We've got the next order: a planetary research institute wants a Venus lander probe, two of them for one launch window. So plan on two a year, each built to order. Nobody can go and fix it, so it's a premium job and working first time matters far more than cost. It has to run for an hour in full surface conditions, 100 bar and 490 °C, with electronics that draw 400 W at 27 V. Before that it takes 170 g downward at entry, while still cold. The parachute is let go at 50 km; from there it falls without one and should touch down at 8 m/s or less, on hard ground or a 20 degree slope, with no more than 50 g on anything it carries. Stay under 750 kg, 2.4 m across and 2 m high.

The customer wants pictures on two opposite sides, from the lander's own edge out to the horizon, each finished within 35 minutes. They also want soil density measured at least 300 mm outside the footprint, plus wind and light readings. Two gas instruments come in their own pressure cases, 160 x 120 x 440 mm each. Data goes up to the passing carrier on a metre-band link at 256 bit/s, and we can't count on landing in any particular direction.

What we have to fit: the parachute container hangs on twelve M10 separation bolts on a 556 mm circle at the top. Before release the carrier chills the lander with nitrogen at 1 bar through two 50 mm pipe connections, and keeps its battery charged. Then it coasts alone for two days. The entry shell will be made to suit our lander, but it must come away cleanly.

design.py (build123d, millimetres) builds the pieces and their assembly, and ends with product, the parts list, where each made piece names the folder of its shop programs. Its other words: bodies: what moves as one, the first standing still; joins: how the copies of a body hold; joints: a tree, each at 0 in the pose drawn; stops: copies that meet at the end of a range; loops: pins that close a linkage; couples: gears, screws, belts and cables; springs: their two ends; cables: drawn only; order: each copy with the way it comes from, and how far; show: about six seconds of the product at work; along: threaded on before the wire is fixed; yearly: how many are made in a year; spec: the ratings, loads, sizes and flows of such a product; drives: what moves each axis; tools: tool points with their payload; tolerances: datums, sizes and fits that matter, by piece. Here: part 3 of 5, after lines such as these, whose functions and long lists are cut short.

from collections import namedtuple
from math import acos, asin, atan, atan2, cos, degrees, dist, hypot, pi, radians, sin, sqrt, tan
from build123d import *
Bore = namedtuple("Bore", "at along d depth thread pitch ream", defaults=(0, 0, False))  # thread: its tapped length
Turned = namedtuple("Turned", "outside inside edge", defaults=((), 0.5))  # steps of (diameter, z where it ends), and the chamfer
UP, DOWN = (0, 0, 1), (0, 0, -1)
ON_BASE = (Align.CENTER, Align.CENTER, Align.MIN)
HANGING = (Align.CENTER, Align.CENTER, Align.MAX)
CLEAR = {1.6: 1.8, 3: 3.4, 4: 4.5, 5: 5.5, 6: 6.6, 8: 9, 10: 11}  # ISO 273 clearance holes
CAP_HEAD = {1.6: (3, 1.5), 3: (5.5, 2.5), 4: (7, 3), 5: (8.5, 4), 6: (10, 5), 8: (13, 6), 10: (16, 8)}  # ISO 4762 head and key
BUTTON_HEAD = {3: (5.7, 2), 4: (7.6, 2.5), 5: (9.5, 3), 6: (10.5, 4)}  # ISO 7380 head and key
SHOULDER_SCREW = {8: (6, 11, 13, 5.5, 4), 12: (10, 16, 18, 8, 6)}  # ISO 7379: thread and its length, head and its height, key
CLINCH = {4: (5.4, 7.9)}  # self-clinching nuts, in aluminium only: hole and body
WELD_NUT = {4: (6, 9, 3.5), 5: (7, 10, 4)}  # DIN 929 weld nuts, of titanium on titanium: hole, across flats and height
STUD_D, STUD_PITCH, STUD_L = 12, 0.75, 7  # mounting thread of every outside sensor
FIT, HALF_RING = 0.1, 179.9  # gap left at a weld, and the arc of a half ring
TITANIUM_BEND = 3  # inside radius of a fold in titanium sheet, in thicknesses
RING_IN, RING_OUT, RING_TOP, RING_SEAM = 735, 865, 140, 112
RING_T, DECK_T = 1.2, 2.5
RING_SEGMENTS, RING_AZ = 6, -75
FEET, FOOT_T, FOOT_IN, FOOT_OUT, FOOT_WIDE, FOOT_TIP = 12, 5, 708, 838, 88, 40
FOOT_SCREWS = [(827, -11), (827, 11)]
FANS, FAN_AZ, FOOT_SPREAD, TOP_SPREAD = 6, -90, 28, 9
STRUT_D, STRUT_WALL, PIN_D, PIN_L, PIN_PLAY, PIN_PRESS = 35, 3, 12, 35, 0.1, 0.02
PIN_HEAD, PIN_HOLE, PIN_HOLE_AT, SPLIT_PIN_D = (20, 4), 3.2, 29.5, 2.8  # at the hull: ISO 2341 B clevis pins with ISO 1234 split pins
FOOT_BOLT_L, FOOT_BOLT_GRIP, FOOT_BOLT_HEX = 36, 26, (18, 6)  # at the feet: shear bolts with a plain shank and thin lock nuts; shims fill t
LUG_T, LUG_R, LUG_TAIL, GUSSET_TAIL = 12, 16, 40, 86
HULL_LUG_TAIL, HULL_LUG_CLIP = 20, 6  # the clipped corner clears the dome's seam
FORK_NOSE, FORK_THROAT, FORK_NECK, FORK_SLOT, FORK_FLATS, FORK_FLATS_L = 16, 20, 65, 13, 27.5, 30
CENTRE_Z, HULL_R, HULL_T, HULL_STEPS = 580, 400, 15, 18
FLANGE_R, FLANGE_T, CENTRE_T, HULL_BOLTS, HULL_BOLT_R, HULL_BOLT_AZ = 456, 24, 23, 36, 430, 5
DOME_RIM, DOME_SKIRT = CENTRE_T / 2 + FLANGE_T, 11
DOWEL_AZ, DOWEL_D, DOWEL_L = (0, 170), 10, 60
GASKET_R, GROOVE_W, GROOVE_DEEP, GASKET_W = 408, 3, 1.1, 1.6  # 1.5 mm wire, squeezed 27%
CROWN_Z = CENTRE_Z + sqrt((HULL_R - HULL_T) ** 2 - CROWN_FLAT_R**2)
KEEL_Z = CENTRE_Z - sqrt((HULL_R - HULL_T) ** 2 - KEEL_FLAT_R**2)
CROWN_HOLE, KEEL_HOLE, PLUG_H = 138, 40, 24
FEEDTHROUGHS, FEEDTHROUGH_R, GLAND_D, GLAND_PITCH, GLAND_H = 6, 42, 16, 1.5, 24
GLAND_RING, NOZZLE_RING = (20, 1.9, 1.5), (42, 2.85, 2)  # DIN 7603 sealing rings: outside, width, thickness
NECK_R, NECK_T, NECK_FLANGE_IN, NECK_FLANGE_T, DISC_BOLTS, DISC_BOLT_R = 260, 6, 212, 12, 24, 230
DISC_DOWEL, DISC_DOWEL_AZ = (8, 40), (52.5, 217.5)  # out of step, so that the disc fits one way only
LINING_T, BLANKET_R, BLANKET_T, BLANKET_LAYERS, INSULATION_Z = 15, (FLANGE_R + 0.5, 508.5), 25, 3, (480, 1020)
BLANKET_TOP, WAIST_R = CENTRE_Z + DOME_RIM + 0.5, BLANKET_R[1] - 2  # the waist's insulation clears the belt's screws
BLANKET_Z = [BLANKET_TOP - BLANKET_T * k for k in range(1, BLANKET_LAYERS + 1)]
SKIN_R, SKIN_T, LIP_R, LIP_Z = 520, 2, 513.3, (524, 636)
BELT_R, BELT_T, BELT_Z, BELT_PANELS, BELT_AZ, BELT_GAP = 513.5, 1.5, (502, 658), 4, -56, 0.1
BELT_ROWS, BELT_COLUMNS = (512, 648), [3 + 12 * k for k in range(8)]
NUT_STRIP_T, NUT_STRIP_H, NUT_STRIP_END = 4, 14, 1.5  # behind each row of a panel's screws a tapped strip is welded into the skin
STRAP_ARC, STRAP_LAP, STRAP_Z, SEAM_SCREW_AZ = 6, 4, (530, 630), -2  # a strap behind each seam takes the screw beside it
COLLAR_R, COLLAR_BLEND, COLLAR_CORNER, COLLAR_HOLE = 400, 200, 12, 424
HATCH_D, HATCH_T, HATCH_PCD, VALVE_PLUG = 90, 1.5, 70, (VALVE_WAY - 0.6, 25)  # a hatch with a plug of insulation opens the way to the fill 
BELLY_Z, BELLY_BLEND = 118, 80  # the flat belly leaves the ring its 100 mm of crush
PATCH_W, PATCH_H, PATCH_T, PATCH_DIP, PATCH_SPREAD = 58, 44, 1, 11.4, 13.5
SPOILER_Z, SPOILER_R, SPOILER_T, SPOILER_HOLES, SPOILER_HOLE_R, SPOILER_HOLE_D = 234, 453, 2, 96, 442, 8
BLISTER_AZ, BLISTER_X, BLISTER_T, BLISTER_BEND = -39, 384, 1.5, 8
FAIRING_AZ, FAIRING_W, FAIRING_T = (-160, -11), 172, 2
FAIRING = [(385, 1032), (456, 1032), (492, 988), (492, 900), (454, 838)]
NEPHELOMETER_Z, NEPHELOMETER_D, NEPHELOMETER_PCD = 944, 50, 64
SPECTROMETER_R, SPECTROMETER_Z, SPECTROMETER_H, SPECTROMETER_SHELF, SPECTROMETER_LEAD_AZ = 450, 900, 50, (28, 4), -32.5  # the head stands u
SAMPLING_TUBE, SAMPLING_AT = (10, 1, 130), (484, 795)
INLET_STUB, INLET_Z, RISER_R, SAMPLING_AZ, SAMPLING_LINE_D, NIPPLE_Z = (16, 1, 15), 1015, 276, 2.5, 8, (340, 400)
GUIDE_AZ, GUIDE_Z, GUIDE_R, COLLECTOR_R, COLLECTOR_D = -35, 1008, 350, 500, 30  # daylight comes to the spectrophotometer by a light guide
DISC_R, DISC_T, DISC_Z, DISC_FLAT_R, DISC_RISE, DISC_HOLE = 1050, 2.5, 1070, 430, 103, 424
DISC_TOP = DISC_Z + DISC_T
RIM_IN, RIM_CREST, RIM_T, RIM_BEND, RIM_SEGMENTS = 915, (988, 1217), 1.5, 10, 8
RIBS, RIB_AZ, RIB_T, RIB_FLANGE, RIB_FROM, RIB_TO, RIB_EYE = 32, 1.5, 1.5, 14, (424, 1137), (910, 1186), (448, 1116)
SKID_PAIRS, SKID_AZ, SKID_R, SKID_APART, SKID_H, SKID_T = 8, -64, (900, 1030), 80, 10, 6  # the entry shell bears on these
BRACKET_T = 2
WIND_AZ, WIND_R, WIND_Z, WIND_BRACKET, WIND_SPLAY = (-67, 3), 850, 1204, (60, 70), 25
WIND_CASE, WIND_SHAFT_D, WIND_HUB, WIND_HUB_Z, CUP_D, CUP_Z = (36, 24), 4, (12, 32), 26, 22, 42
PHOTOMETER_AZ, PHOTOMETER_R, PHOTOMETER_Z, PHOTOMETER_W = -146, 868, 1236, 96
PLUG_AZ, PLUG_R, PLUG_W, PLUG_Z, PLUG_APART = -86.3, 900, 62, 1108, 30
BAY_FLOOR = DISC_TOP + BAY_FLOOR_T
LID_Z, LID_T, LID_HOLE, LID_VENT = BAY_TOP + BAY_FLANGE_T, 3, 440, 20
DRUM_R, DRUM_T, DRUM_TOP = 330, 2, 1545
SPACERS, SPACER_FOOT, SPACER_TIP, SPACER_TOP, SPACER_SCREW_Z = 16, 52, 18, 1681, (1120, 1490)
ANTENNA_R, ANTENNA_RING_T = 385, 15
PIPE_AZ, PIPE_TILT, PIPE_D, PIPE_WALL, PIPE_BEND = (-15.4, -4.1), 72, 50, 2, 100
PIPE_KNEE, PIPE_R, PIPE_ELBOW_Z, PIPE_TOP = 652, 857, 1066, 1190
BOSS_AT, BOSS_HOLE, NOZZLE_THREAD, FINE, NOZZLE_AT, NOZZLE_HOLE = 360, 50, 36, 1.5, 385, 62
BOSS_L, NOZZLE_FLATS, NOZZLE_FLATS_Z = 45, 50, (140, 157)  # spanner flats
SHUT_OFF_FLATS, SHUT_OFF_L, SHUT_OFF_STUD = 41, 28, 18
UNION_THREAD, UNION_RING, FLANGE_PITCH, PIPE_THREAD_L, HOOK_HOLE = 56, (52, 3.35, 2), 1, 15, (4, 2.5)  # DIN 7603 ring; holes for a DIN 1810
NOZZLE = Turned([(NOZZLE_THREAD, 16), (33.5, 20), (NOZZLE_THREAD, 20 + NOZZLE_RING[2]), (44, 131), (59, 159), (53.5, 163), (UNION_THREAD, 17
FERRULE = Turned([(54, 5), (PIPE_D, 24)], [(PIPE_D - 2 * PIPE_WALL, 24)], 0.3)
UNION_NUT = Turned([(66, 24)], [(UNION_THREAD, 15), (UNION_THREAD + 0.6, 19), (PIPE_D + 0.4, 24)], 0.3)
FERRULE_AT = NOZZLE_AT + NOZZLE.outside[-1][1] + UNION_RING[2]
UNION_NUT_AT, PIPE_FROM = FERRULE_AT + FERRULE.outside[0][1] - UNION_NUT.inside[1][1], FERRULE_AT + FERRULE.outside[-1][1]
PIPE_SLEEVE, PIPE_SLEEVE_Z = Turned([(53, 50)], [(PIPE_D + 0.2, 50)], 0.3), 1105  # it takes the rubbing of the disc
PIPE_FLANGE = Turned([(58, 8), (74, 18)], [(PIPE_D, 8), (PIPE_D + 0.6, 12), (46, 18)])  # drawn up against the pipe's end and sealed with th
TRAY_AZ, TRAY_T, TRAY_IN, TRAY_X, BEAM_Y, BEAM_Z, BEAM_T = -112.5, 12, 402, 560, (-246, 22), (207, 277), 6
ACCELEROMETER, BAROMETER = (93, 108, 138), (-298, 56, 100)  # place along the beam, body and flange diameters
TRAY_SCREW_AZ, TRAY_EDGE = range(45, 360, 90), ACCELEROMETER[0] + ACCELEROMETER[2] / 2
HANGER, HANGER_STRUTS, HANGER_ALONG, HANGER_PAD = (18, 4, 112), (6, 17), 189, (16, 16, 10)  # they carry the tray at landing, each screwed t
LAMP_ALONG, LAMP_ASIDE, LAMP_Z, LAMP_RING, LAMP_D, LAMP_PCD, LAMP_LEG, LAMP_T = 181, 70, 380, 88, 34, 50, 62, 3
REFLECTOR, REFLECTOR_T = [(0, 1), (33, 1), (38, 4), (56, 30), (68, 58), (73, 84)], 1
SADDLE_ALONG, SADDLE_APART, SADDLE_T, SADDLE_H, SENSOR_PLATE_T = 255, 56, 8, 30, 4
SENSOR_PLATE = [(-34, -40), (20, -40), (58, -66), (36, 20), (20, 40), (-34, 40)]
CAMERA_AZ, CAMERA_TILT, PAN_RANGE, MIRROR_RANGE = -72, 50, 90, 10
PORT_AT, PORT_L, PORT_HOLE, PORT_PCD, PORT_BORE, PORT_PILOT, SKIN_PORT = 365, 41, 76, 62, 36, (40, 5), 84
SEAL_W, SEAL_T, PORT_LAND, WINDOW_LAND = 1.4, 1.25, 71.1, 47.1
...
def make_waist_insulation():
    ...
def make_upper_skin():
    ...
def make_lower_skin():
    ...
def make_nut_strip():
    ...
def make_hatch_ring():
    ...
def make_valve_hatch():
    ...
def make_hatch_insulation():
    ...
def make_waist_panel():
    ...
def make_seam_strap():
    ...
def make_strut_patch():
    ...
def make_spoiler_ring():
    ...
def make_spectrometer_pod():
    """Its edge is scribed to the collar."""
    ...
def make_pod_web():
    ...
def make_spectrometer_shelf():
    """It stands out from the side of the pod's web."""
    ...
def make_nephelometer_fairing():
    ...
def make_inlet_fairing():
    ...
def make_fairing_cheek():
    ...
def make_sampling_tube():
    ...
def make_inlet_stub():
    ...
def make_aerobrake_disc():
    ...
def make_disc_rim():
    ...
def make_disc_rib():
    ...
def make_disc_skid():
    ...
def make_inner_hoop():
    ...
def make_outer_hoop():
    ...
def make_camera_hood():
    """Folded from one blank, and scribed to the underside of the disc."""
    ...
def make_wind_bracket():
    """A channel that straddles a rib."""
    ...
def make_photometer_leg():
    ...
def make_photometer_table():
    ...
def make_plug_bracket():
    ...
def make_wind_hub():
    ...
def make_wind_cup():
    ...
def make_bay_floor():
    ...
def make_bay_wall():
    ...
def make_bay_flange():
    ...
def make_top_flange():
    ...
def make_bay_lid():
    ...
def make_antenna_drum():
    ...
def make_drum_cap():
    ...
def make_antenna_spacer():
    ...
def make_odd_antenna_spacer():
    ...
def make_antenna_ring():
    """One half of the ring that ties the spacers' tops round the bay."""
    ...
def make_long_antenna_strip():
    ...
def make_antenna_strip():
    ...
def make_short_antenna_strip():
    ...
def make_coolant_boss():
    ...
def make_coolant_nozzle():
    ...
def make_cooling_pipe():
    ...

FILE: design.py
def make_pipe_ferrule():
    return turned_piece(FERRULE)


def make_union_nut():
    return turned_piece(UNION_NUT, UNION_NUT_HOLES)


def make_pipe_sleeve():
    return turned_piece(PIPE_SLEEVE)


def make_pipe_flange():
    return turned_piece(PIPE_FLANGE, PIPE_FLANGE_HOLES)


# Fittings among the struts


def make_sensor_tray():
    with BuildPart() as tray:
        with BuildSketch():
            Polygon((TRAY_IN, -150), (TRAY_X - 35, BAROMETER[0]), (TRAY_X, BAROMETER[0]), (TRAY_X, TRAY_EDGE), (TRAY_X - 50, TRAY_EDGE), (TRAY_IN, ACCELEROMETER[0]), align=None)
            Polygon((SPOILER_R, -140), (TRAY_X - 22, BEAM_Y[0] + 15), (TRAY_X - 22, 0), (SPOILER_R + 10, 45), align=None, mode=Mode.SUBTRACT)
            for y, body, flange in (ACCELEROMETER, BAROMETER):
                with Locations((TRAY_X, y)):
                    Circle(flange / 2)
                    Circle(body / 2 + 0.5, mode=Mode.SUBTRACT)
        extrude(amount=TRAY_T)
        add(drilled(TRAY_HOLES), mode=Mode.SUBTRACT)
    return tray.part


def make_sensor_beam():
    with BuildPart() as beam:
        with BuildSketch(Plane.YZ.offset(TRAY_X)), Locations((sum(BEAM_Y) / 2, sum(BEAM_Z) / 2)):
            RectangleRounded(BEAM_Y[1] - BEAM_Y[0], BEAM_Z[1] - BEAM_Z[0], 8)
        extrude(amount=BEAM_T)
        add(drilled(BEAM_HOLES), mode=Mode.SUBTRACT)
    return beam.part


def make_tray_hanger():
    with BuildPart() as hanger:
        Box(*HANGER, align=ON_BASE)
        add(drilled(HANGER_HOLES), mode=Mode.SUBTRACT)
    return hanger.part


def make_hanger_pad():
    with BuildPart() as pad:
        Box(*HANGER_PAD, align=ON_BASE)
        add(drilled(HANGER_PAD_HOLES), mode=Mode.SUBTRACT)
    return pad.part


def make_lamp_bracket():
    root, bend = STRUT_D / 2 - LAMP_ASIDE, TITANIUM_BEND * LAMP_T
    with BuildPart() as bracket:
        Cylinder(LAMP_RING / 2, LAMP_T, align=HANGING)
        split(bisect_by=Plane.YZ.offset(root + bend + 2 * LAMP_T))
        extrude(wall([(root, -LAMP_LEG), (root, 0), (0, 0)], LAMP_T, bend), LAMP_PCD / 2, both=True)
        Hole(LAMP_D / 2 + 0.5)
        add(drilled(LAMP_HOLES), mode=Mode.SUBTRACT)
    return bracket.part


def make_lamp_reflector():
    """It lights the pale underside of the disc, which spreads the light over the ground."""
    return spun_piece(REFLECTOR, REFLECTOR_T, LAMP_D + 1, passing(LAMP_HOLES, REFLECTOR_T, 4))


def make_strut_saddle():
    with BuildPart() as saddle:
        with BuildSketch():
            with Locations((SADDLE_H / 2 + 1, 0)):
                RectangleRounded(SADDLE_H - 2, 2 * STRUT_D + 14, 4)
            Circle(STRUT_D / 2 + FIT / 2, mode=Mode.SUBTRACT)
        extrude(amount=SADDLE_T / 2, both=True)
    return saddle.part


def make_sensor_plate():
    with BuildPart() as plate:
        extrude(outline(SENSOR_PLATE, Plane.YZ.offset(SADDLE_H), [(p, 8) for p in SENSOR_PLATE]), SENSOR_PLATE_T)
        add(drilled(SENSOR_PLATE_HOLES), mode=Mode.SUBTRACT)
    return plate.part


# Cameras


def make_camera_port():
    return turned_piece(PORT, PORT_HOLES)


def make_window_tube():
    """Its thin waist keeps the heat of the window from the hull."""
    waist, low, high = TUBE_WAIST
    with BuildPart() as piece:
        revolve(half_section(WINDOW_TUBE), Axis.Z)
        revolve(band(waist / 2, TUBE_D, low, high), Axis.Z, mode=Mode.SUBTRACT)
        add(drilled(WINDOW_TUBE_HOLES), mode=Mode.SUBTRACT)
    return piece.part


def make_tube_insulation():
    return rolled_piece(TUBE_WAIST[0] / 2 + FIT / 2, SLEEVE_T, (0, SLEEVE_L), HALF_RING)


def make_window_lid():
    return turned_piece(WINDOW_LID)


def make_window_cap():
    with BuildPart() as cap:
        revolve(half_section(WINDOW_CAP), Axis.Z)
        with Locations((CAP_OPEN_X, 0, 0)):
            Box(SKIN_PORT, SKIN_PORT, CAP_OPEN_H, align=(Align.MIN, Align.CENTER, Align.MIN), mode=Mode.SUBTRACT)
        add(drilled(WINDOW_CAP_HOLES), mode=Mode.SUBTRACT)
    return cap.part


def make_camera_cap():
    return spun_piece(CONE, SHELL_T, CLEAR[5])


def make_camera_cover():
    with BuildPart() as cover:
        revolve(Rot(0, 0, -COVER_ARC / 2) * band(COVER_R, SHELL_T, COVER_Z[0] - 20, COVER_Z[1]), Axis.Z, COVER_ARC)
        split(bisect_by=Plane(Pos(0, 0, COVER_Z[0]) * Rot(0, COVER_DIP, 0)), keep=Keep.TOP)
        add(drilled(COVER_HOLES), mode=Mode.SUBTRACT)
    return cover.part


def make_cover_rib():
    """It keeps the cover from folding onto the window when the pusher fires."""
    with BuildPart() as rib:
        revolve(band(COVER_R - FIT / 2 - COVER_RIB_W, COVER_RIB_W, 0, COVER_RIB_T), Axis.Z, COVER_RIB_ARC)
    return rib.part


def make_bearing_housing():
    return turned_piece(HOUSING, HOUSING_HOLES)


def make_bearing_spacer():
    return turned_piece(BEARING_SPACER)


def make_spindle_spacer():
    return turned_piece(SPINDLE_SPACER)


def make_gear_plate():
    with BuildPart() as plate:
        Cylinder(CHASSIS_D / 2, CHASSIS_T, align=ON_BASE)
        Hole(HOUSING.inside[1][0] / 2)
        with Locations([b.at for b in HOUSING_SCREW_HOLES]):
            Hole(CHASSIS_T / 2)
        add(drilled(GEAR_PLATE_HOLES), mode=Mode.SUBTRACT)
    return plate.part


def make_motor_plate():
    left, right, top = MOTOR_DOWEL_X[0] - WORM_X - 4, PAN_MOTOR[0] / 2, GEAR_PLATE_AT - WORM_AT
    with BuildPart() as plate:
        extrude(outline([(left, -right), (right, -right), (right, top), (left, top)], Plane.XY), CHASSIS_T)
        add(drilled(MOTOR_PLATE_HOLES), mode=Mode.SUBTRACT)
    return plate.part


def make_camera_base():
    return flat_ring(LENS[0] / 2, CHASSIS_D / 2, CHASSIS_T, BASE_HOLES)


def make_pan_spindle():
    return turned_piece(SPINDLE, SPINDLE_HOLES)


def make_periscope_tube():
    return tube(PERISCOPE_D, PERISCOPE_WALL, HEAD_AT + HEAD_SOCKET - PERISCOPE_AT, PERISCOPE_HOLES)


def make_mirror_head():
    with BuildPart() as head:
        revolve(half_section(HEAD), Axis.Z)
        with Locations((0, 0, HEAD_FLOOR)):
            Box(PORT_BORE, HEAD_SLOT, PORT_BORE, align=ON_BASE, mode=Mode.SUBTRACT)
        add(drilled(HEAD_HOLES), mode=Mode.SUBTRACT)
    return head.part


def make_mirror_holder():
    with BuildPart() as holder:
        extrude(outline(HOLDER), HOLDER_W / 2, both=True)
        with Locations((HOLDER[0][0], HOLDER_W / 2 - HOLDER_WEB, 0)):
            Box(LEVER, HOLDER_W, PORT_BORE, align=(Align.MAX, Align.MAX, Align.CENTER), mode=Mode.SUBTRACT)
        add(drilled(HOLDER_HOLES), mode=Mode.SUBTRACT)
    return holder.part


def make_push_rod():
    with BuildPart() as rod:
        with BuildLine(Plane.YZ) as path:
            FilletPolyline((0, 0), (0, PIVOT_AT - ROD_FOOT), (ROD_HOOK, PIVOT_AT - ROD_FOOT), radius=ROD_BEND)
        with BuildSketch():
            Circle(ROD_D / 2)
        sweep(path=path.wire())
    return rod.part


def make_scan_yoke():
    """The eccentric runs in its slot, and drives the push rod both ways."""
    with BuildPart() as yoke:
        with BuildSketch(Plane.YZ):
            with Locations((0, sum(YOKE_Z) / 2)):
                RectangleRounded(YOKE_W, YOKE_Z[1] - YOKE_Z[0], YOKE_CORNER)
            RectangleRounded(YOKE_SLOT, CAM_D, YOKE_CORNER, mode=Mode.SUBTRACT)
        extrude(amount=YOKE_T / 2, both=True)
        add(drilled(YOKE_HOLES), mode=Mode.SUBTRACT)
    return yoke.part


def make_scan_cam():
    return turned_piece(CAM, CAM_HOLES)


def make_index_flag():
    """Its hole is keyed to the flat of the motor's shaft."""
    with BuildPart() as flag:
        with BuildSketch():
            Circle(FLAG_HUB / 2)
            Circle(1.6, mode=Mode.SUBTRACT)
            with Locations((1.1, 0)):
                Rectangle(FLAG_REACH - 1.1, FLAG_W, align=(Align.MIN, Align.CENTER))
        extrude(amount=FLAG_T)
    return flag.part


def make_scan_bracket():
    with BuildPart() as bracket:
        extrude(wall([(SCAN_X, CAM_AT - SPINDLE_AT - 7), (SCAN_X, 0), (SCAN_W / 2, 0)], BRACKET_T, BRACKET_T), SCAN_W / 2, both=True)
        add(drilled(SCAN_BRACKET_HOLES), mode=Mode.SUBTRACT)
    return bracket.part


def make_worm():
    lead, root, depth = pi * MODULE, WORM_PITCH_D / 2 - 1.25 * MODULE, 2.5 * MODULE
    mouth = WORM_ROOT_W / 2 + depth * tan(radians(20))
    section = outline([(root, -WORM_ROOT_W / 2), (root + depth, -mouth), (root + depth, mouth), (root, WORM_ROOT_W / 2)])
    groove = Solid.sweep(section, Edge.make_helix(lead, lead, root), is_frenet=True)
    with BuildPart() as worm:
        revolve(Rot(0, 0, 90) * half_section(WORM), Axis.Z)
        for turn in range(-4, 4):
            add(Pos(0, 0, WORM_L / 2 + turn * lead) * groove, mode=Mode.SUBTRACT, clean=False)
        add(drilled(WORM_HOLES), mode=Mode.SUBTRACT, clean=False)
    return worm.part


def wheel_section():
    """Involute teeth, 20 degrees; one stands on +x."""
    pitch = MODULE * TEETH / 2
    base, radii = pitch * cos(radians(20)), (pitch - 1.25 * MODULE, pitch - 0.25 * MODULE, pitch + MODULE)
    involute = [tan(acos(base / r)) - acos(base / r) for r in (*radii, pitch)]
    halves = [degrees((pi * MODULE / 2 - BACKLASH) / (2 * pitch) + involute[-1] - i) for i in involute[:-1]]
    edges = []
    for a in spaced(TEETH):
        rising, falling = ([polar(r, a + side * h) for r, h in zip(radii, halves)] for side in (-1, 1))
        edges += [Edge.make_three_point_arc(*rising), Edge.make_line(rising[2], falling[2]), Edge.make_three_point_arc(*falling[::-1])]
        edges.append(Edge.make_line(falling[0], polar(radii[0], a + 360 / TEETH - halves[0])))
    return Face(Wire(edges))


def make_worm_wheel():
    twist, teeth = degrees(WHEEL_FACE * tan(radians(LEAD_ANGLE)) / (MODULE * TEETH)), wheel_section()
    with BuildPart() as wheel:
        loft([Rot(0, 0, -twist) * teeth, Pos(0, 0, WHEEL_FACE) * Rot(0, 0, twist) * teeth], ruled=True)
        Hole(BEARING[0] / 2 + 1)
        revolve(half_section(WHEEL._replace(outside=WHEEL.outside[1:])), Axis.Z)
        add(drilled(WHEEL_HOLES), mode=Mode.SUBTRACT)
    return wheel.part

# Equipment rack


def shelf(radius, deck, openings, holes):
    with BuildPart() as plate:
        with BuildSketch(Plane.XY.offset(deck)):
            Circle(radius)
            for at, diameter in openings + [(at, HARNESS_D) for at in HARNESS_WAYS]:
                with Locations(at):
                    Circle(diameter / 2, mode=Mode.SUBTRACT)
        extrude(amount=-SHELF_T)
        add(drilled(holes), mode=Mode.SUBTRACT)
    return plate.part


def make_upper_shelf():
    return shelf(UPPER_SHELF_R, UPPER_DECK, [((0, 0), FAN_BORE), ((-290, 0), 70), ((290, 0), 70)], UPPER_SHELF_HOLES)


def make_lower_shelf():
    return shelf(LOWER_SHELF_R, LOWER_DECK, [], LOWER_SHELF_HOLES)


def make_shelf_isolator():
    return turned_piece(ISOLATOR)


def make_shelf_post():
    with BuildPart() as post:
        Cylinder(POST_D / 2, POST_L, align=ON_BASE)
        add(drilled(POST_HOLES), mode=Mode.SUBTRACT)
    return post.part


def make_heat_store_base():
    with BuildPart() as base:
        with BuildSketch():
            Circle(STORE_D / 2 + 5)
            SlotCenterToCenter(2 * STORE_EAR, 22)
            with Locations((-STORE_EAR, 0), (STORE_EAR, 0)):
                Circle(CLEAR[6] / 2, mode=Mode.SUBTRACT)
        extrude(amount=UNIT_FOOT_T)
    return base.part


def make_heat_store_can():
    return tube(STORE_D, STORE_WALL, STORE_H)


def make_heat_store_lid():
    with BuildPart() as lid:
        Cylinder(STORE_D / 2, STORE_LID_T, align=ON_BASE)
        add(drilled(FILL_HOLES), mode=Mode.SUBTRACT)
    return lid.part


def make_fan_duct():
    return spun_piece(DUCT, DUCT_T, DUCT_HOLE, DUCT_HOLES)


def make_control_cover():
    x, height = CONTROL[0] / 2, CONTROL[2]
    line = [(-x - 20, SHELL_T), (-x, SHELL_T), (-x, height), (x, height), (x, SHELL_T), (x + 20, SHELL_T)]
    with BuildPart() as cover:
        extrude(wall(line, SHELL_T, SHELL_T), CONTROL[1] / 2, both=True)
        with Locations(CONTROL_SCREWS):
            Hole(CLEAR[5] / 2)
    return cover.part


def board(size):
    with BuildPart() as laminate:
        with BuildSketch():
            Rectangle(*size)
            with Locations(board_holes(size)):
                Circle(1.6, mode=Mode.SUBTRACT)
        extrude(amount=BOARD_T)
    return laminate.part


def make_sequencer_board():
    return board(SEQUENCER)


def make_camera_drive_board():
    return board(DRIVE_BOARD)


# Density probe arm


def make_hinge_base():
    """Its middle carries the cheeks and lies unwelded on the deck; a bridge along the outer edge ties it to each pad."""
    with BuildPart() as base:
        with BuildSketch() as sketch:
            Rectangle(*HINGE_BASE[:2])
            with Locations((-HINGE_BRIDGE, 0)), GridLocations(0, HINGE_BASE[1] - 2 * HINGE_PAD - HINGE_SLOT, 1, 2):
                Rectangle(HINGE_BASE[0], HINGE_SLOT, mode=Mode.SUBTRACT)
            fillet(sketch.vertices(), 5)
        extrude(amount=HINGE_BASE[2])
    return base.part


def make_hinge_cheek():
    with BuildPart() as cheek:
        extrude(outline(CHEEK, Plane.XY, [(p, 10) for p in CHEEK[2:]]), CHEEK_T)
        add(drilled(CHEEK_HOLES), mode=Mode.SUBTRACT)
    return cheek.part


def make_arm_hub():
    return turned_piece(HUB)


def make_arm_bush():
    return turned_piece(BUSH)


def make_arm_quadrant():
    """The stop pin runs in its curved slot, whose ends set the swing; its ear works the dashpot."""
    play = degrees(SLOT_PLAY / 2 / PEG_R)
    track = Edge.make_three_point_arc(*[polar(PEG_R, STOP_AZ + a) for a in (play, ARM_SWING / 2, ARM_SWING - play)])
    with BuildPart() as quadrant:
        with BuildSketch():
            Circle(QUADRANT_R)
            SlotCenterPoint(CRANK_AT / 2, CRANK_AT, 2 * DASHPOT_NOSE)
            Rectangle(ARM_FORK_AT, STRUT_D, rotation=ARM_STOWED, align=(Align.MIN, Align.CENTER))
            Rectangle(ARM_FORK_AT + FORK_NOSE + FORK_THROAT, TONGUE_W, rotation=ARM_STOWED, align=(Align.MIN, Align.CENTER))
            Circle(HUB_D / 2 + FIT, mode=Mode.SUBTRACT)
            SlotArc(track, PEG_D + SLOT_PLAY, mode=Mode.SUBTRACT)
        extrude(amount=QUADRANT_T)
        add(drilled(QUADRANT_HOLES), mode=Mode.SUBTRACT)
    return quadrant.part


def make_dashpot_bracket():
    with BuildPart() as bracket:
        extrude(outline(DASHPOT_BRACKET, Plane.XY, [(p, 6) for p in DASHPOT_BRACKET[4:]]), QUADRANT_T)
        add(drilled(DASHPOT_BRACKET_HOLES), mode=Mode.SUBTRACT)
    return bracket.part


def make_dashpot_cylinder():
    return turned_piece(DASHPOT, DASHPOT_HOLES)


def make_dashpot_piston():
    return turned_piece(DASHPOT_PISTON, DASHPOT_PISTON_HOLES)


def make_probe_arm():
    return tube(ARM_D, ARM_WALL, ARM_PLUG_AT + ARM_PLUG.outside[0][1] - ARM_FROM, ARM_HOLES)


def make_arm_plug():
    return turned_piece(ARM_PLUG, ARM_PLUG_HOLES)


def make_probe_collar():
    soil = ARM_DIP - 90
    with BuildPart() as collar:
        with BuildSketch():
            Circle(COLLAR_D / 2)
            Rectangle(SWIVEL_L - 0.4, PROBE_DROP + COLLAR_TOP, align=(Align.CENTER, Align.MIN))
            Circle(PROBE_D / 2 + FIT, mode=Mode.SUBTRACT)
            with Locations(polar(COLLAR_OPEN, soil)):
                Rectangle(COLLAR_D, COLLAR_D, rotation=soil, align=(Align.MIN, Align.CENTER), mode=Mode.SUBTRACT)
        extrude(amount=COLLAR_T / 2, both=True)
        add(drilled(COLLAR_HOLES), mode=Mode.SUBTRACT)
    return collar.part


def make_arm_spring():
    coil = Edge.make_helix(COIL_PITCH, COIL_PITCH * COIL_ANGLE / 360, COIL_R)
    path = Wire([Edge.make_line(coil @ 0 - polar(LEG_L, 90), coil @ 0), coil, Edge.make_line(coil @ 1, coil @ 1 + polar(LEG_L, COIL_ANGLE + 90))])
    with BuildPart() as spring:
        with BuildSketch(Plane(path @ 0, z_dir=path % 0)):
            Circle(COIL_WIRE / 2)
        sweep(path=path)
    return spring.part


# Bought parts


def hexagon(across, z=0):
    return outline([tuple(polar(across / sqrt(3), a))[:2] for a in spaced(6)], Plane.XY.offset(z))


def stack(*steps, start=0):
    """A round body of steps (diameter, z where it ends)."""
    with BuildPart() as body:
        for (diameter, end), (_, low) in zip(steps, [(0, start), *steps]):
            with Locations((0, 0, low)):
                Cylinder(diameter / 2, end - low, align=ON_BASE)
    return body.part


def cap_screw(d, length):
    head, key = CAP_HEAD[d]
    with BuildPart() as screw:
        Cylinder(head / 2, d, align=ON_BASE)
        Cylinder(d / 2, length, align=HANGING)
        extrude(hexagon(key, d), -0.55 * d, mode=Mode.SUBTRACT)
    return screw.part


def button_screw(d, length):
    head, key = BUTTON_HEAD[d]
    with BuildPart() as screw:
        revolve(outline([(0, -length), (d / 2, -length), (d / 2, 0), (head / 2, 0), (head / 2, 0.1 * d), (0.38 * head, 0.38 * d), (0.22 * head, 0.55 * d), (0, 0.55 * d)]), Axis.Z)
        extrude(hexagon(key, 0.55 * d), -0.35 * d, mode=Mode.SUBTRACT)
    return screw.part


def hex_bolt(d, length, across, head):
    with BuildPart() as bolt:
        extrude(hexagon(across), head)
        Cylinder(d / 2, length, align=HANGING)
    return bolt.part


def set_screw(d, length):
    with BuildPart() as screw:
        Cylinder(d / 2, length, align=HANGING)
        chamfer(screw.edges().group_by(Axis.Z)[0], 0.12 * d)
        extrude(hexagon(d / 2), -0.4 * length, mode=Mode.SUBTRACT)
    return screw.part


def dowel(d, length):
    return turned_piece(Turned([(d, length)], edge=d / 10))


def make_strut_pin():
    blank = turned_piece(Turned([(PIN_D, PIN_L), (PIN_HEAD[0], PIN_L + PIN_HEAD[1])], edge=1.5))
    with BuildPart() as pin:
        with Locations((0, 0, -PIN_L)):
            add(blank)
        with Locations((0, 0, -PIN_HOLE_AT)):
            Cylinder(PIN_HOLE / 2, 2 * PIN_D, rotation=(90, 0, 0), mode=Mode.SUBTRACT)
    return pin.part


def make_split_pin():
    """As fitted: the eye lies on the clevis pin, and the legs are spread behind it."""
    wire = SPLIT_PIN_D / 2
    with BuildPart() as pin:
        Cylinder(wire, PIN_D + wire, align=HANGING)
        with BuildSketch(Plane.XZ):
            with Locations((0, SPLIT_PIN_D - FIT)):
                Circle(SPLIT_PIN_D)
                Circle(wire, mode=Mode.SUBTRACT)
            with Locations((0, -PIN_D)):
                for angle in (-30, -150):
                    Rectangle(8, wire, rotation=angle, align=(Align.MIN, Align.CENTER))
        extrude(amount=1, both=True)
    return pin.part


def studded(*steps):
    return stack((STUD_D, 0), *steps, start=-STUD_L)


def flanged(steps, start, pcd, azimuths, screw):
    body = stack(*steps, start=start)
    with BuildPart() as unit:
        add(body)
        with Locations([polar(pcd / 2, a) for a in azimuths]):
            Hole(CLEAR[screw] / 2)
    return unit.part


def bored(body, diameter, low, high):
    with BuildPart() as unit:
        add(body)
        with Locations((0, 0, low)):
            Cylinder(diameter / 2, high - low, align=ON_BASE, mode=Mode.SUBTRACT)
    return unit.part


def clinch_nut(d):
    hole, body = CLINCH[d]
    return bored(stack((hole, 0), (body, 2), start=-0.9), d, -0.9, 2)


def weld_nut(d):
    hole, across, height = WELD_NUT[d]
    with BuildPart() as nut:
        extrude(hexagon(across), height)
        Cylinder((hole - FIT) / 2, 0.6, align=HANGING)
        Cylinder(d / 2, 3 * height, mode=Mode.SUBTRACT)
    return nut.part


def thin_nut(d, across, height):
    with BuildPart() as nut:
        extrude(hexagon(across), height)
        Hole(d / 2)
    return nut.part


def make_shut_off_valve():
    """An angle valve: the gas comes in through its stud and leaves by a hose on its swivel outlet."""
    with BuildPart() as valve:
        extrude(hexagon(SHUT_OFF_FLATS), SHUT_OFF_L)
        Cylinder(NOZZLE_THREAD / 2, SHUT_OFF_STUD, align=HANGING)
        Cylinder(NOZZLE.inside[0][0] / 2, SHUT_OFF_STUD, align=HANGING, mode=Mode.SUBTRACT)
    return valve.part


def make_grommet():
    return bored(stack((16, -GROMMET_GROOVE), (GROMMET_HOLE, 0), (16, 2), start=-GROMMET_GROOVE - 2), 8, -GROMMET_GROOVE - 2, 2)


def make_waist_packing():
    """Wound in between the struts until it fills the room under the flange."""
    low, flange = INSULATION_Z[0], CENTRE_Z - DOME_RIM
    hull = [(radius_at(LOWER_HULL, low), low)] + [p for p in LOWER_HULL if p[1] > low]
    rest = [(FLANGE_R, flange), (FLANGE_R, BLANKET_Z[-1]), (WAIST_R, BLANKET_Z[-1]), (WAIST_R, low + 15), (LOWER_INSULATION[1][-1][0], low)]
    with BuildPart() as packing:
        revolve(outline(hull + rest), Axis.Z)
        revolve(band(HULL_BOLT_R - 10, 20, flange - 7, flange), Axis.Z, mode=Mode.SUBTRACT)
        with Locations([Pos(s.top) * Rot(0, 0, s.heading) * Pos(HULL_LUG_TAIL + 1, 0, -LUG_R - 1) for s in STRUTS]):
            Box(6 * LUG_R, LUG_T + 1, flange - low, align=(Align.MAX, Align.CENTER, Align.MIN), mode=Mode.SUBTRACT)
        with Locations([strut_frame(s) * Pos(0, 0, span(s) + FORK_NOSE + 1) for s in STRUTS]):
            Box(2 * PIN_L - FORK_FLATS + 2, STRUT_D + 2, 2 * FORK_NECK, align=HANGING, mode=Mode.SUBTRACT)
    return packing.part


def make_neck_packing():
    inner, outer = CROWN_R[0] + FIT, NECK_R - NECK_T
    hull = [(r, height_at(UPPER_HULL, r)) for r in (inner, *[r for r, _ in UPPER_HULL if inner < r < outer], outer)]
    with BuildPart() as packing:
        revolve(outline(hull + [(outer, INSULATION_Z[1]), (CROWN_R[1] + FIT, INSULATION_Z[1])]), Axis.Z)
    return packing.part


def make_salt_charge():
    """Poured in molten; it shrinks by a tenth as it sets, which leaves the room that it needs to melt."""
    return bored(stack((STORE_D - 2 * STORE_WALL - FIT, STORE_H - FIT)), STORE_SINK[0], STORE_H - STORE_SINK[1], STORE_H)


def equipment_box(size):
    """A sealed aluminium case with a lid, two feet and a socket on its +x end."""
    length, width, height = size
    with BuildPart() as box:
        with BuildSketch():
            RectangleRounded(length - 2, width - 2, 6)
        extrude(amount=height)
        with BuildSketch(Plane.XY.offset(height)):
            RectangleRounded(length, width, 7)
        extrude(amount=-8)
        Box(length + 2 * UNIT_FOOT, width - UNIT_FOOT, UNIT_FOOT_T, align=ON_BASE)
        with Locations(corners(length + UNIT_FOOT, width - 2 * UNIT_FOOT)):
            Hole(CLEAR[6] / 2)
        with BuildSketch(Plane.YZ.offset(length / 2 - 1)), Locations((0, height / 2)):
            Circle(14)
        extrude(amount=SOCKET_L + 1)
    return box.part


def gas_instrument(nipple):
    """Its case has an inlet and an exhaust nipple above the socket."""
    case = equipment_box(BAY_UNIT)
    with BuildPart() as instrument:
        add(case)
        with BuildSketch(Plane.YZ.offset(BAY_UNIT[0] / 2 - 1)), Locations([(0, z) for z in NIPPLE_Z]):
            Circle(nipple / 2)
            Circle(nipple / 2 - 1, mode=Mode.SUBTRACT)
        extrude(amount=SOCKET_L + 1)
    return instrument.part


def make_accelerometer():
    _, body, flange = ACCELEROMETER
    steps = [(body - 8, -92), (body, -60), (body - 4, -56), (body, 0), (flange, 4), (body, 40), (body - 6, 52)]
    return flanged(steps, -98, (body + flange) / 2, TRAY_SCREW_AZ, 4)


def make_barometer():
    _, body, flange = BAROMETER
    return flanged([(12, -62), (body, 0), (flange, 4), (body, 8), (body - 12, 24), (body, 48)], -102, (body + flange) / 2, TRAY_SCREW_AZ, 4)


def make_feedthrough():
    with BuildPart() as gland:
        Cylinder(GLAND_D / 2, PLUG_H + 4, align=HANGING)
        extrude(hexagon(22), 8)
        Cylinder(GLAND_D / 2, GLAND_H, align=ON_BASE)
    return gland.part


def make_pillar():
    with BuildPart() as pillar:
        extrude(hexagon(8), PILLAR_L)
        add(drilled([Bore((0, 0, 0), UP, 4, 10), Bore((0, 0, PILLAR_L), DOWN, 4, 10)]), mode=Mode.SUBTRACT)
    return pillar.part


def make_board_standoff():
    with BuildPart() as standoff:
        extrude(hexagon(5.5), STANDOFF_H)
        Cylinder(1.5, 6, align=HANGING)
        add(drilled([Bore((0, 0, STANDOFF_H), DOWN, 3, 7)]), mode=Mode.SUBTRACT)
    return standoff.part


def make_pan_motor():
    side, length = PAN_MOTOR
    with BuildPart() as motor:
        Box(side, side, length, align=HANGING)
        chamfer(motor.edges().filter_by(Axis.Z), 4)
        Cylinder(PAN_PILOT / 2, 2, align=ON_BASE)
        with Locations((0, 0, 2)):
            Hole(2.55, 8)
        with Locations(corners(PAN_MOTOR_PITCH, PAN_MOTOR_PITCH)):
            Hole(1.5, 4.5)
    return motor.part


def flatted_shaft(diameter, low, high, flat_from, side):
    with BuildPart() as shaft:
        with Locations((0, 0, low)):
            Cylinder(diameter / 2, high - low, align=ON_BASE)
        with Locations((side * diameter / 2, 0, flat_from)):
            Box(1, diameter, high, align=ON_BASE, mode=Mode.SUBTRACT)
    return shaft.part


def make_scan_motor():
    with BuildPart() as motor:
        Box(12, 10, 9, align=HANGING)
        with BuildSketch(Plane.XY.offset(-9)):
            Circle(6)
            Rectangle(13, 10, mode=Mode.INTERSECT)
        extrude(amount=-17)
        with Locations((0, 0, -26)):
            Box(12, 10, 1, align=HANGING)
            Cylinder(3.8, 6, align=HANGING)
        Cylinder(2, 0.8, align=ON_BASE)
        with Locations((0, 0, 0.8)):
            Hole(1.53, 5.4)
        with Locations((-SCAN_MOTOR_APART / 2, 0), (SCAN_MOTOR_APART / 2, 0)):
            Hole(0.8, 2.5)
    return motor.part


def make_mirror():
    with BuildPart() as glass:
        Box(*MIRROR, align=ON_BASE)
    return glass.part


def make_corrector():
    with BuildPart() as glass:
        Cylinder(LENS[0] / 2, CORRECTOR_T + 1, align=ON_BASE)
        with Locations((0, 0, CORRECTOR_T - CORRECTOR_R)):
            Cylinder(CORRECTOR_R, 2 * LENS[0], rotation=(0, 90, 0), mode=Mode.INTERSECT)
    return glass.part


def c_ring(land):
    return flat_ring((land + FIT) / 2, (land + FIT) / 2 + SEAL_W, SEAL_T)


def make_window_spring():
    outer, inner, thickness = WINDOW_SPRING[0] / 2, WINDOW_SPRING[1] / 2, WINDOW_SPRING[2]
    with BuildPart() as spring:
        revolve(outline([(outer, 0), (outer, thickness), (inner, WINDOW_SPRING_H), (inner, WINDOW_SPRING_H - thickness)]), Axis.Z)
    return spring.part


def shoulder_screw(d, length):
    thread, thread_l, head, head_h, key = SHOULDER_SCREW[d]
    body = stack((thread, 0), (d, length), (head, length + head_h), start=-thread_l)
    with BuildPart() as screw:
        add(body)
        extrude(hexagon(key, length + head_h), -0.6 * head_h, mode=Mode.SUBTRACT)
    return screw.part


def make_fan_frame():
    with BuildPart() as frame:
        with BuildSketch():
            RectangleRounded(FAN_SIDE, FAN_SIDE, 6)
            Circle(FAN_BORE / 2, mode=Mode.SUBTRACT)
            with Locations(corners(FAN_PITCH, FAN_PITCH)):
                Circle(2.15, mode=Mode.SUBTRACT)
        extrude(amount=FAN_T)
        with BuildSketch():
            Circle(FAN_HUB / 2)
            Rectangle(FAN_SIDE - 2, 5)
            Rectangle(5, FAN_SIDE - 2)
        extrude(amount=4.5)
        Cylinder(FAN_HUB / 2 - 6, FAN_T - 8, align=ON_BASE)
    return frame.part


def make_fan_rotor():
    with BuildPart() as rotor:
        for a in spaced(5):
            with Locations(Rot(0, 0, a) * Pos(FAN_HUB / 2 + 10, 0, FAN_T / 2 + 2) * Rot(40, 0, 0)):
                Box(34, 42, 1.5)
        with Locations((0, 0, 5)):
            Cylinder(FAN_HUB / 2, FAN_T - 5.5, align=ON_BASE)
            Cylinder(FAN_HUB / 2 - 5.9, FAN_T - 12.9, align=ON_BASE, mode=Mode.SUBTRACT)
    return rotor.part


def make_heat_exchanger():
    with BuildPart() as exchanger:
        Cylinder(EXCHANGER_PCD / 2 + 7, 4, align=ON_BASE)
        Cylinder(EXCHANGER_D / 2, EXCHANGER_H, align=ON_BASE)
        with BuildSketch(Plane.YZ.offset(EXCHANGER_D / 2 - 12)), Locations([(y, EXCHANGER_PORT[2]) for y in (-EXCHANGER_PORT[1], EXCHANGER_PORT[1])]):
            Circle(12)
        extrude(amount=EXCHANGER_PORT[0] - EXCHANGER_D / 2 + 12)
        with BuildSketch(), GridLocations(7, 0, 11, 1):
            Rectangle(5, 78)
        extrude(amount=EXCHANGER_H, mode=Mode.SUBTRACT)
        with PolarLocations(EXCHANGER_PCD / 2, 3, 60):
            Hole(CLEAR[4] / 2)
    return exchanger.part


def each(piece, places):
    return [place * piece for place in places]


def in_cameras(piece, *places):
    return each(piece, within(CAMERAS, places))


def at(station):
    return Pos(0, 0, station)


FLIP = Rot(180, 0, 0)
STRUT_FRAMES = [strut_frame(s) for s in STRUTS]
PIN_FRAMES = [frame * end for frame, s in zip(STRUT_FRAMES, STRUTS) for end in (Location(), at(span(s)) * FLIP)]
PIN_SEATS = [frame * at(z) * Rot(0, 90 * (-s.side or 1), 0) * at(FORK_FLATS / 2) for frame, s in zip(STRUT_FRAMES, STRUTS) for z in (0, span(s))]
FOOT_BOLT_SEATS, TOP_PIN_SEATS = PIN_SEATS[::2], PIN_SEATS[1::2]
FOOT_NUT_SEATS = within(FOOT_BOLT_SEATS, [at(-FORK_FLATS) * FLIP])
PATCH_AZ = [fan + side * PATCH_SPREAD for fan in spaced(FANS, FAN_AZ) for side in (-1, 0, 1)]
STRAPS = around(spaced(BELT_PANELS, BELT_AZ - STRAP_LAP))
WAIST_SCREW_SEATS = seats(belt_holes(BELT_ROWS[0]) + belt_holes(BELT_ROWS[1]), BELT_LIFT) + within(STRAPS, seats(STRAP_HOLES, BELT_T))
SPACER_SCREW_SEATS = seats(DRUM_SCREW_HOLES, -1)
STRIP_SCREW_SEATS = [seat for azimuths, holes in zip(STRIP_AZIMUTHS, STRIP_HOLES) for seat in within(around(azimuths), seats(holes))]
PLUG_SEATS = within(around([PLUG_AZ]), seats(PLUG_HOLES))
LIGHT_SENSOR_SEATS = within(SADDLES, seats(SENSOR_PLATE_HOLES))
NEPHELOMETER_PLACE = Rot(0, 0, FAIRING_AZ[0]) * Pos(FAIRING[2][0], 0, NEPHELOMETER_Z) * Rot(0, 90, 0)
SAMPLING_PLACE = Rot(0, 0, FAIRING_AZ[1]) * Pos(SAMPLING_AT[0], FAIRING_W / 2 + FAIRING_T + SAMPLING_TUBE[0] / 2, SAMPLING_AT[1])
INLET_STUB_PLACE, COLLECTOR_PLACE = facing(polar(COLLAR_R + 4, FAIRING_AZ[1], INLET_Z), polar(-1, FAIRING_AZ[1])), seats([COLLECTOR_HOLE])[0]
JUNCTIONS = [at(SPOILER_Z - SPOILER_T) * seats(SPOILER_STUD)[0], *seats([DISC_JUNCTION_HOLE])]
TRAY_SCREW_SEATS = within([TRAY * at(SPOILER_Z)], seats(TRAY_HOLES, 4))
HANGER_SCREW_SEATS = within(HANGERS, seats(HANGER_HOLES))
POD_SCREW_SEATS = within(around([BLISTER_AZ]), seats(POD_HOLES))
LAMP_SCREW_SEATS = within(LAMPS, seats(LAMP_HOLES, REFLECTOR_T + 3))
SHUT_OFFS = within(NOZZLES, [at(BOSS_AT - NOZZLE_RING[2]) * FLIP * Rot(0, 0, 90)])
NUT_STRIPS = within([at(z) for z in BELT_ROWS], around(spaced(BELT_PANELS, BELT_AZ + NUT_STRIP_END)))

SENSOR_NUT_SEATS = [
    *within(around([BLISTER_AZ]), behind(SPECTROMETER_HOLES, SPECTROMETER_SHELF[1])),
    *behind([THERMOMETER_HOLE, DISC_JUNCTION_HOLE], DISC_T + FIT / 2),
    *within([at(SPOILER_Z - SPOILER_T)], behind(SPOILER_STUD, SPOILER_T)),
    *within(around(WIND_AZ), behind(WIND_BRACKET_HOLES, BRACKET_T)),
    *within(around([PHOTOMETER_AZ]), behind(PHOTOMETER_HOLES, BRACKET_T)),
    *within(around([PLUG_AZ]), behind(PLUG_HOLES, BRACKET_T)),
    *within(SADDLES, behind(SENSOR_PLATE_HOLES, SENSOR_PLATE_T)),
    *behind([COLLECTOR_HOLE], DISC_T + FIT / 2),
]
PISTON_END = round(sqrt(COVER_R**2 - (PUSHER_D / 2) ** 2) - PUSHER_X, 1)
WINDOW_SPRING_SEATS = [at(WINDOW_SPRING_AT + (k + k % 2) * WINDOW_SPRING_H) * Rot(180 * (k % 2), 0, 0) for k in range(WINDOW_SPRINGS)]

if __name__ == "__main__":
    assembly = Compound(children=[
        *each(make_ring_shell(), around(spaced(RING_SEGMENTS, RING_AZ))),  # Ring shell
        *each(make_ring_deck(), around(spaced(RING_SEGMENTS, RING_AZ))),  # Ring deck
        *each(make_ring_floor(), around(spaced(RING_SEGMENTS, RING_AZ), at(RING_SEAM))),  # Ring floor
        *each(make_foot_plate(), around(spaced(FEET, FAN_AZ), at(RING_TOP))),  # Foot plate
        *each(button_screw(5, 12), within(around(spaced(FEET, FAN_AZ)), [Pos(x, y, RING_TOP + FOOT_T) for x, y in FOOT_SCREWS])),  # Foot screw
        *each(weld_nut(5), within(around(spaced(RING_SEGMENTS, RING_AZ)), behind(FOOT_HOLES, DECK_T))),  # Deck nut
        *each(make_foot_gusset(), [Pos(s.foot) * Rot(0, 0, s.heading) for s in STRUTS[:FANS]]),  # Foot gusset
        *each(make_foot_lug(), [Pos(s.foot) * Rot(0, 0, s.heading) for s in STRUTS[FANS:]]),  # Foot lug
        *each(make_hull_lug(), [Pos(s.top) * Rot(0, 0, s.heading) for s in STRUTS[:FANS]]),  # Hull lug
        *each(make_diagonal_hull_lug(), [Pos(s.top) * Rot(0, 0, s.heading) for s in STRUTS[FANS:]]),  # Diagonal hull lug
        *each(make_radial_strut(), within(STRUT_FRAMES[:FANS], [at(FORK_NECK)])),  # Radial strut
        *each(make_diagonal_strut(), within(STRUT_FRAMES[FANS:], [at(FORK_NECK)])),  # Diagonal strut
        *each(make_strut_fork(), within(PIN_FRAMES, [at(-FORK_NOSE)]) + [ALONG_ARM * at(ARM_FORK_AT)]),  # Strut fork
        *each(hex_bolt(PIN_D, FOOT_BOLT_L, *FOOT_BOLT_HEX), FOOT_BOLT_SEATS),  # Foot bolt
        *each(thin_nut(PIN_D, *FOOT_BOLT_HEX), FOOT_NUT_SEATS),  # Foot nut
        *each(flat_ring(PIN_D / 2 + FIT, FOOT_BOLT_HEX[0] / 2, (FORK_SLOT - LUG_T) / 2), within(FOOT_BOLT_SEATS, [at((z - FORK_FLATS) / 2) for z in (-FORK_SLOT, LUG_T)])),  # Foot shim
        *each(make_strut_pin(), TOP_PIN_SEATS),  # Strut pin
        *each(make_split_pin(), within(TOP_PIN_SEATS, [Pos(0, -PIN_D / 2, -PIN_HOLE_AT) * Rot(90, 0, 0)])),  # Split pin
        Location() * make_lower_dome(),  # Lower dome-1
        Location() * make_upper_dome(),  # Upper dome-1
        at(CENTRE_Z - DOME_RIM) * make_lower_flange(),  # Lower flange-1
        at(CENTRE_Z - CENTRE_T / 2) * make_centre_ring(),  # Centre ring-1
        at(CENTRE_Z + CENTRE_T / 2) * make_upper_flange(),  # Upper flange-1
        *each(tube(2 * GASKET_R + GASKET_W, GASKET_W, GROOVE_DEEP), [at(CENTRE_Z + side * CENTRE_T / 2 - GROOVE_DEEP) for side in (-1, 1)]),  # Hull gasket
        *each(hex_bolt(10, 70, 16, 6.4), within([at(CENTRE_Z - DOME_RIM)], seats(BOLT_HOLES))),  # Hull bolt
        *each(dowel(DOWEL_D, DOWEL_L), around(DOWEL_AZ, Pos(HULL_BOLT_R, 0, CENTRE_Z - DOWEL_L / 2))),  # Hull dowel
        at(CROWN_Z) * make_feedthrough_plate(),  # Feedthrough plate-1
        *each(make_feedthrough(), within([at(CROWN_Z)], seats(FEEDTHROUGH_HOLES, GLAND_RING[2]))),  # Feedthrough
        *each(tube(*GLAND_RING), [*within([at(CROWN_Z)], seats(FEEDTHROUGH_HOLES)), at(KEEL_Z - PLUG_H) * FLIP]),  # Gland sealing ring
        at(KEEL_Z) * FLIP * make_valve_boss(),  # Valve boss-1
        at(KEEL_Z - PLUG_H - GLAND_RING[2]) * FLIP * make_feedthrough(),  # Fill valve-1
        Location() * make_neck(),  # Neck-1
        at(NECK_Z[1]) * make_neck_flange(),  # Neck flange-1
        at(NECK_Z[1] + NECK_FLANGE_T) * make_disc_carrier(),  # Disc carrier-1
        Location() * make_upper_lining(),  # Upper lining-1
        Location() * make_lower_lining(),  # Lower lining-1
        Location() * make_upper_insulation(),  # Upper insulation-1
        Location() * make_lower_insulation(),  # Lower insulation-1
        Location() * make_crown_insulation(),  # Crown insulation-1
        *each(make_waist_insulation(), within([at(z) for z in BLANKET_Z], around(spaced(2)))),  # Waist insulation
        Location() * make_waist_packing(),  # Waist packing-1
        Location() * make_neck_packing(),  # Neck packing-1
        Location() * make_upper_skin(),  # Upper skin-1
        Location() * make_lower_skin(),  # Lower skin-1
        at(BELLY_Z - HATCH_T) * make_valve_hatch(),  # Valve hatch-1
        at(BELLY_Z) * make_hatch_insulation(),  # Hatch insulation-1
        *each(button_screw(4, 8), seats(HATCH_HOLES, HATCH_T)),  # Hatch screw
        at(BELLY_Z + SKIN_T) * make_hatch_ring(),  # Hatch ring-1
        *each(make_waist_panel(), around(spaced(BELT_PANELS, BELT_AZ))),  # Waist panel
        *each(button_screw(4, 8), WAIST_SCREW_SEATS),  # Waist screw
        *each(make_nut_strip(), NUT_STRIPS),  # Nut strip
        *each(make_seam_strap(), STRAPS),  # Seam strap
        *each(weld_nut(4), within(STRAPS, behind(STRAP_HOLES, BELT_T + 0.02))),  # Strap nut
        *each(make_strut_patch(), around(PATCH_AZ, at(CENTRE_Z) * Rot(0, PATCH_DIP, 0) * Rot(0, 0, -degrees(PATCH_W / SKIN_R) / 2))),  # Strut patch
        at(SPOILER_Z - SPOILER_T) * make_spoiler_ring(),  # Spoiler ring-1
        *each(studded((18, 3), (40, 20), (24, 26)), JUNCTIONS),  # Junction box
        Rot(0, 0, BLISTER_AZ) * make_spectrometer_pod(),  # Spectrometer pod-1
        Rot(0, 0, BLISTER_AZ) * make_pod_web(),  # Pod web-1
        *each(button_screw(4, 10), POD_SCREW_SEATS),  # Pod screw
        Rot(0, 0, BLISTER_AZ) * make_spectrometer_shelf(),  # Spectrometer shelf-1
        Pos(polar(SPECTROMETER_R, GUIDE_AZ, SPECTROMETER_Z)) * studded((16, 6), (36, SPECTROMETER_H)),  # Spectrophotometer-1
        COLLECTOR_PLACE * studded((COLLECTOR_D, 40), (22, 48)),  # Light collector-1
        Rot(0, 0, FAIRING_AZ[0]) * make_nephelometer_fairing(),  # Nephelometer fairing-1
        Rot(0, 0, FAIRING_AZ[1]) * make_inlet_fairing(),  # Inlet fairing-1
        *each(make_fairing_cheek(), within(around(FAIRING_AZ), [Pos(0, side * (FAIRING_W + FAIRING_T) / 2) for side in (-1, 1)])),  # Fairing cheek
        NEPHELOMETER_PLACE * flanged([(NEPHELOMETER_D, 0), (78, 10), (40, 12)], -70, NEPHELOMETER_PCD, (90, 270), 4),  # Nephelometer-1
        *each(button_screw(4, 16), within(around(FAIRING_AZ[:1]), seats(NEPHELOMETER_HOLES, 10))),  # Nephelometer screw
        *each(weld_nut(4), within(around(FAIRING_AZ[:1]), behind(NEPHELOMETER_HOLES, FAIRING_T))),  # Fairing nut
        SAMPLING_PLACE * make_sampling_tube(),  # Sampling tube-1
        INLET_STUB_PLACE * make_inlet_stub(),  # Inlet stub-1
        Location() * make_aerobrake_disc(),  # Aerobrake disc-1
        *each(make_disc_rim(), around(spaced(RIM_SEGMENTS))),  # Disc rim
        *each(make_disc_rib(), around(spaced(RIBS, RIB_AZ))),  # Disc rib
        *each(make_disc_skid(), within(around(spaced(SKID_PAIRS, SKID_AZ)), [Pos(0, side * SKID_APART / 2) for side in (-1, 1)])),  # Disc skid
        *each(make_inner_hoop(), around(spaced(2))),  # Inner hoop
        *each(make_outer_hoop(), around(spaced(2))),  # Outer hoop
        *each(make_camera_hood(), around(spaced(2, CAMERA_AZ))),  # Camera hood
        *each(make_wind_bracket(), around(WIND_AZ)),  # Wind bracket
        *each(bored(studded(WIND_CASE), WIND_SHAFT_D + 0.1, 6, WIND_CASE[1]), WINDS),  # Wind pickup
        *each(stack((WIND_SHAFT_D, WIND_HUB_Z + WIND_HUB[1] + 4), start=6), WINDS),  # Wind spindle
        *each(make_wind_hub(), within(WINDS, [at(WIND_HUB_Z)])),  # Wind hub
        *each(set_screw(3, 4), within(WINDS, within([at(WIND_HUB_Z)], seats(WIND_HUB_HOLES[1:])))),  # Wind set screw
        *each(make_wind_cup(), within(WINDS, around(spaced(3, 90), Pos((WIND_HUB[0] + CUP_D) / 2, 0, CUP_Z) * Rot(90, 0, 0)))),  # Wind cup
        *each(make_photometer_leg(), [Rot(0, 0, PHOTOMETER_AZ) * Pos(0, side * (PHOTOMETER_W - BRACKET_T) / 2) for side in (-1, 1)]),  # Photometer leg
        Rot(0, 0, PHOTOMETER_AZ) * make_photometer_table(),  # Photometer table-1
        Pos(polar(PHOTOMETER_R, PHOTOMETER_AZ, PHOTOMETER_Z)) * studded((92, 26), (40, 30)),  # Sky photometer-1
        Rot(0, 0, PLUG_AZ) * make_plug_bracket(),  # Plug bracket-1
        *each(studded((24, 12), (16, 16)), PLUG_SEATS),  # Separation plug
        seats([THERMOMETER_HOLE])[0] * studded((22, 52), (10, 58)),  # Thermometer-1
        *each(thin_nut(STUD_D, 15, 3), SENSOR_NUT_SEATS),  # Sensor lock nut
        at(DISC_TOP) * make_bay_floor(),  # Bay floor-1
        *each(cap_screw(8, 40), around(spaced(DISC_BOLTS), Pos(DISC_BOLT_R, 0, BAY_FLOOR))),  # Disc bolt
        *each(dowel(*DISC_DOWEL), around(DISC_DOWEL_AZ, Pos(DISC_BOLT_R, 0, NECK_Z[1]))),  # Disc dowel
        Location() * make_bay_wall(),  # Bay wall-1
        at(LID_Z) * make_bay_flange(),  # Bay flange-1
        at(LID_Z) * make_top_flange(),  # Top flange-1
        at(LID_Z) * make_bay_lid(),  # Bay lid-1
        *each(cap_screw(6, 16), within([at(LID_Z)], seats(LID_SCREW_HOLES, 2 * LID_T))),  # Lid screw
        BAY_UNIT_PLACES[0] * gas_instrument(SAMPLING_LINE_D),  # Mass spectrometer-1
        BAY_UNIT_PLACES[1] * gas_instrument(INLET_STUB[0]),  # Cloud analyser-1
        *each(cap_screw(6, 16), within([at(DISC_TOP)], seats(BAY_FLOOR_HOLES, UNIT_FOOT_T))),  # Bay screw
        Location() * make_antenna_drum(),  # Antenna drum-1
        at(DRUM_TOP) * make_drum_cap(),  # Drum cap-1
        *each(make_antenna_spacer(), around(SPACER_AZ[::2])),  # Antenna spacer
        *each(make_odd_antenna_spacer(), around(SPACER_AZ[1::2])),  # Odd antenna spacer
        *each(cap_screw(4, 16), SPACER_SCREW_SEATS),  # Spacer screw
        *each(make_antenna_ring(), around(spaced(2, SPACER_AZ[4] + 180 / SPACERS), at(SPACER_TOP))),  # Antenna ring
        *each(button_screw(4, 25), around(SPACER_AZ, Pos(ANTENNA_SCREW_R, 0, SPACER_TOP + ANTENNA_RING_T))),  # Antenna screw
        *each(make_long_antenna_strip(), around(STRIP_AZIMUTHS[0])),  # Long antenna strip
        *each(make_antenna_strip(), around(STRIP_AZIMUTHS[1])),  # Antenna strip
        *each(make_short_antenna_strip(), around(STRIP_AZIMUTHS[2])),  # Short antenna strip
        *each(button_screw(3, 10), STRIP_SCREW_SEATS),  # Strip screw
        *each(make_coolant_boss(), within(NOZZLES, [at(BOSS_AT)])),  # Coolant boss
        *each(make_shut_off_valve(), SHUT_OFFS),  # Shut-off valve
        *each(tube(*NOZZLE_RING), within(NOZZLES, [at(BOSS_AT) * FLIP, at(BOSS_AT + BOSS_L)])),  # Coolant sealing ring
        *each(make_coolant_nozzle(), within(NOZZLES, [at(NOZZLE_AT)])),  # Coolant nozzle
        *each(tube(*UNION_RING), within(NOZZLES, [at(FERRULE_AT - UNION_RING[2])])),  # Union sealing ring
        *each(make_pipe_ferrule(), within(NOZZLES, [at(FERRULE_AT)])),  # Pipe ferrule
        *each(make_union_nut(), within(NOZZLES, [at(UNION_NUT_AT)])),  # Union nut
        *each(make_pipe_sleeve(), around(PIPE_AZ, Pos(PIPE_R, 0, PIPE_SLEEVE_Z))),  # Pipe sleeve
        *each(make_cooling_pipe(), around(PIPE_AZ)),  # Cooling pipe
        *each(make_pipe_flange(), around(PIPE_AZ, Pos(PIPE_R, 0, PIPE_TOP - PIPE_FLANGE.inside[1][1]))),  # Pipe flange
        TRAY * at(SPOILER_Z) * make_sensor_tray(),  # Sensor tray-1
        TRAY * make_sensor_beam(),  # Sensor beam-1
        *each(make_tray_hanger(), HANGERS),  # Tray hanger
        *each(make_hanger_pad(), HANGER_PADS),  # Hanger pad
        *each(cap_screw(6, 12), HANGER_SCREW_SEATS),  # Hanger screw
        TRAY * Pos(TRAY_X, ACCELEROMETER[0], SPOILER_Z - 4) * make_accelerometer(),  # Accelerometer-1
        TRAY * Pos(TRAY_X, BAROMETER[0], SPOILER_Z - 4) * make_barometer(),  # Barometer-1
        *each(cap_screw(4, 16), TRAY_SCREW_SEATS),  # Tray screw
        TRAY * seats(BEAM_HOLES)[0] * studded((44, 8), (32, 30), (38, 42), (18, 48)),  # Arming plug-1
        *each(make_lamp_bracket(), LAMPS),  # Lamp bracket
        *each(make_lamp_reflector(), LAMPS),  # Lamp reflector
        *each(flanged([(LAMP_D, 0), (62, 3), (LAMP_D, 50), (14, 62)], -14, LAMP_PCD, spaced(3), 4), within(LAMPS, [at(REFLECTOR_T)])),  # Floodlamp
        *each(cap_screw(4, 10), LAMP_SCREW_SEATS),  # Lamp screw
        *each(weld_nut(4), within(LAMPS, behind(LAMP_HOLES, LAMP_T))),  # Lamp nut
        *each(make_strut_saddle(), within(SADDLES, [at(-SADDLE_APART / 2), at(SADDLE_APART / 2)])),  # Strut saddle
        *each(make_sensor_plate(), SADDLES),  # Sensor plate
        *each(studded((26, 6)), LIGHT_SENSOR_SEATS),  # Ground photometer
        *in_cameras(make_camera_port(), at(PORT_AT)),  # Camera port
        *in_cameras(c_ring(PORT_LAND), at(PORT_AT + PORT_L - SEAL_T)),  # Port gasket
        *in_cameras(c_ring(WINDOW_LAND), at(WINDOW_AT - SEAL_T), at(WINDOW_AT + WINDOW_H)),  # Window gasket
        *in_cameras(make_window_tube(), at(WINDOW_TUBE_AT)),  # Window tube
        *in_cameras(cap_screw(5, 50), *within([at(PORT_AT)], seats(PORT_SCREW_HOLES))),  # Port screw
        *in_cameras(make_tube_insulation(), *around(spaced(2), at(WINDOW_TUBE_AT + TUBE_WAIST[1]))),  # Tube insulation
        *in_cameras(flat_ring(PORT_BORE / 2, WINDOW_D / 2, WINDOW_H), at(WINDOW_AT)),  # Quartz window
        *in_cameras(make_window_lid(), at(WINDOW_LID_AT)),  # Window lid
        *in_cameras(make_window_spring(), *WINDOW_SPRING_SEATS),  # Window spring
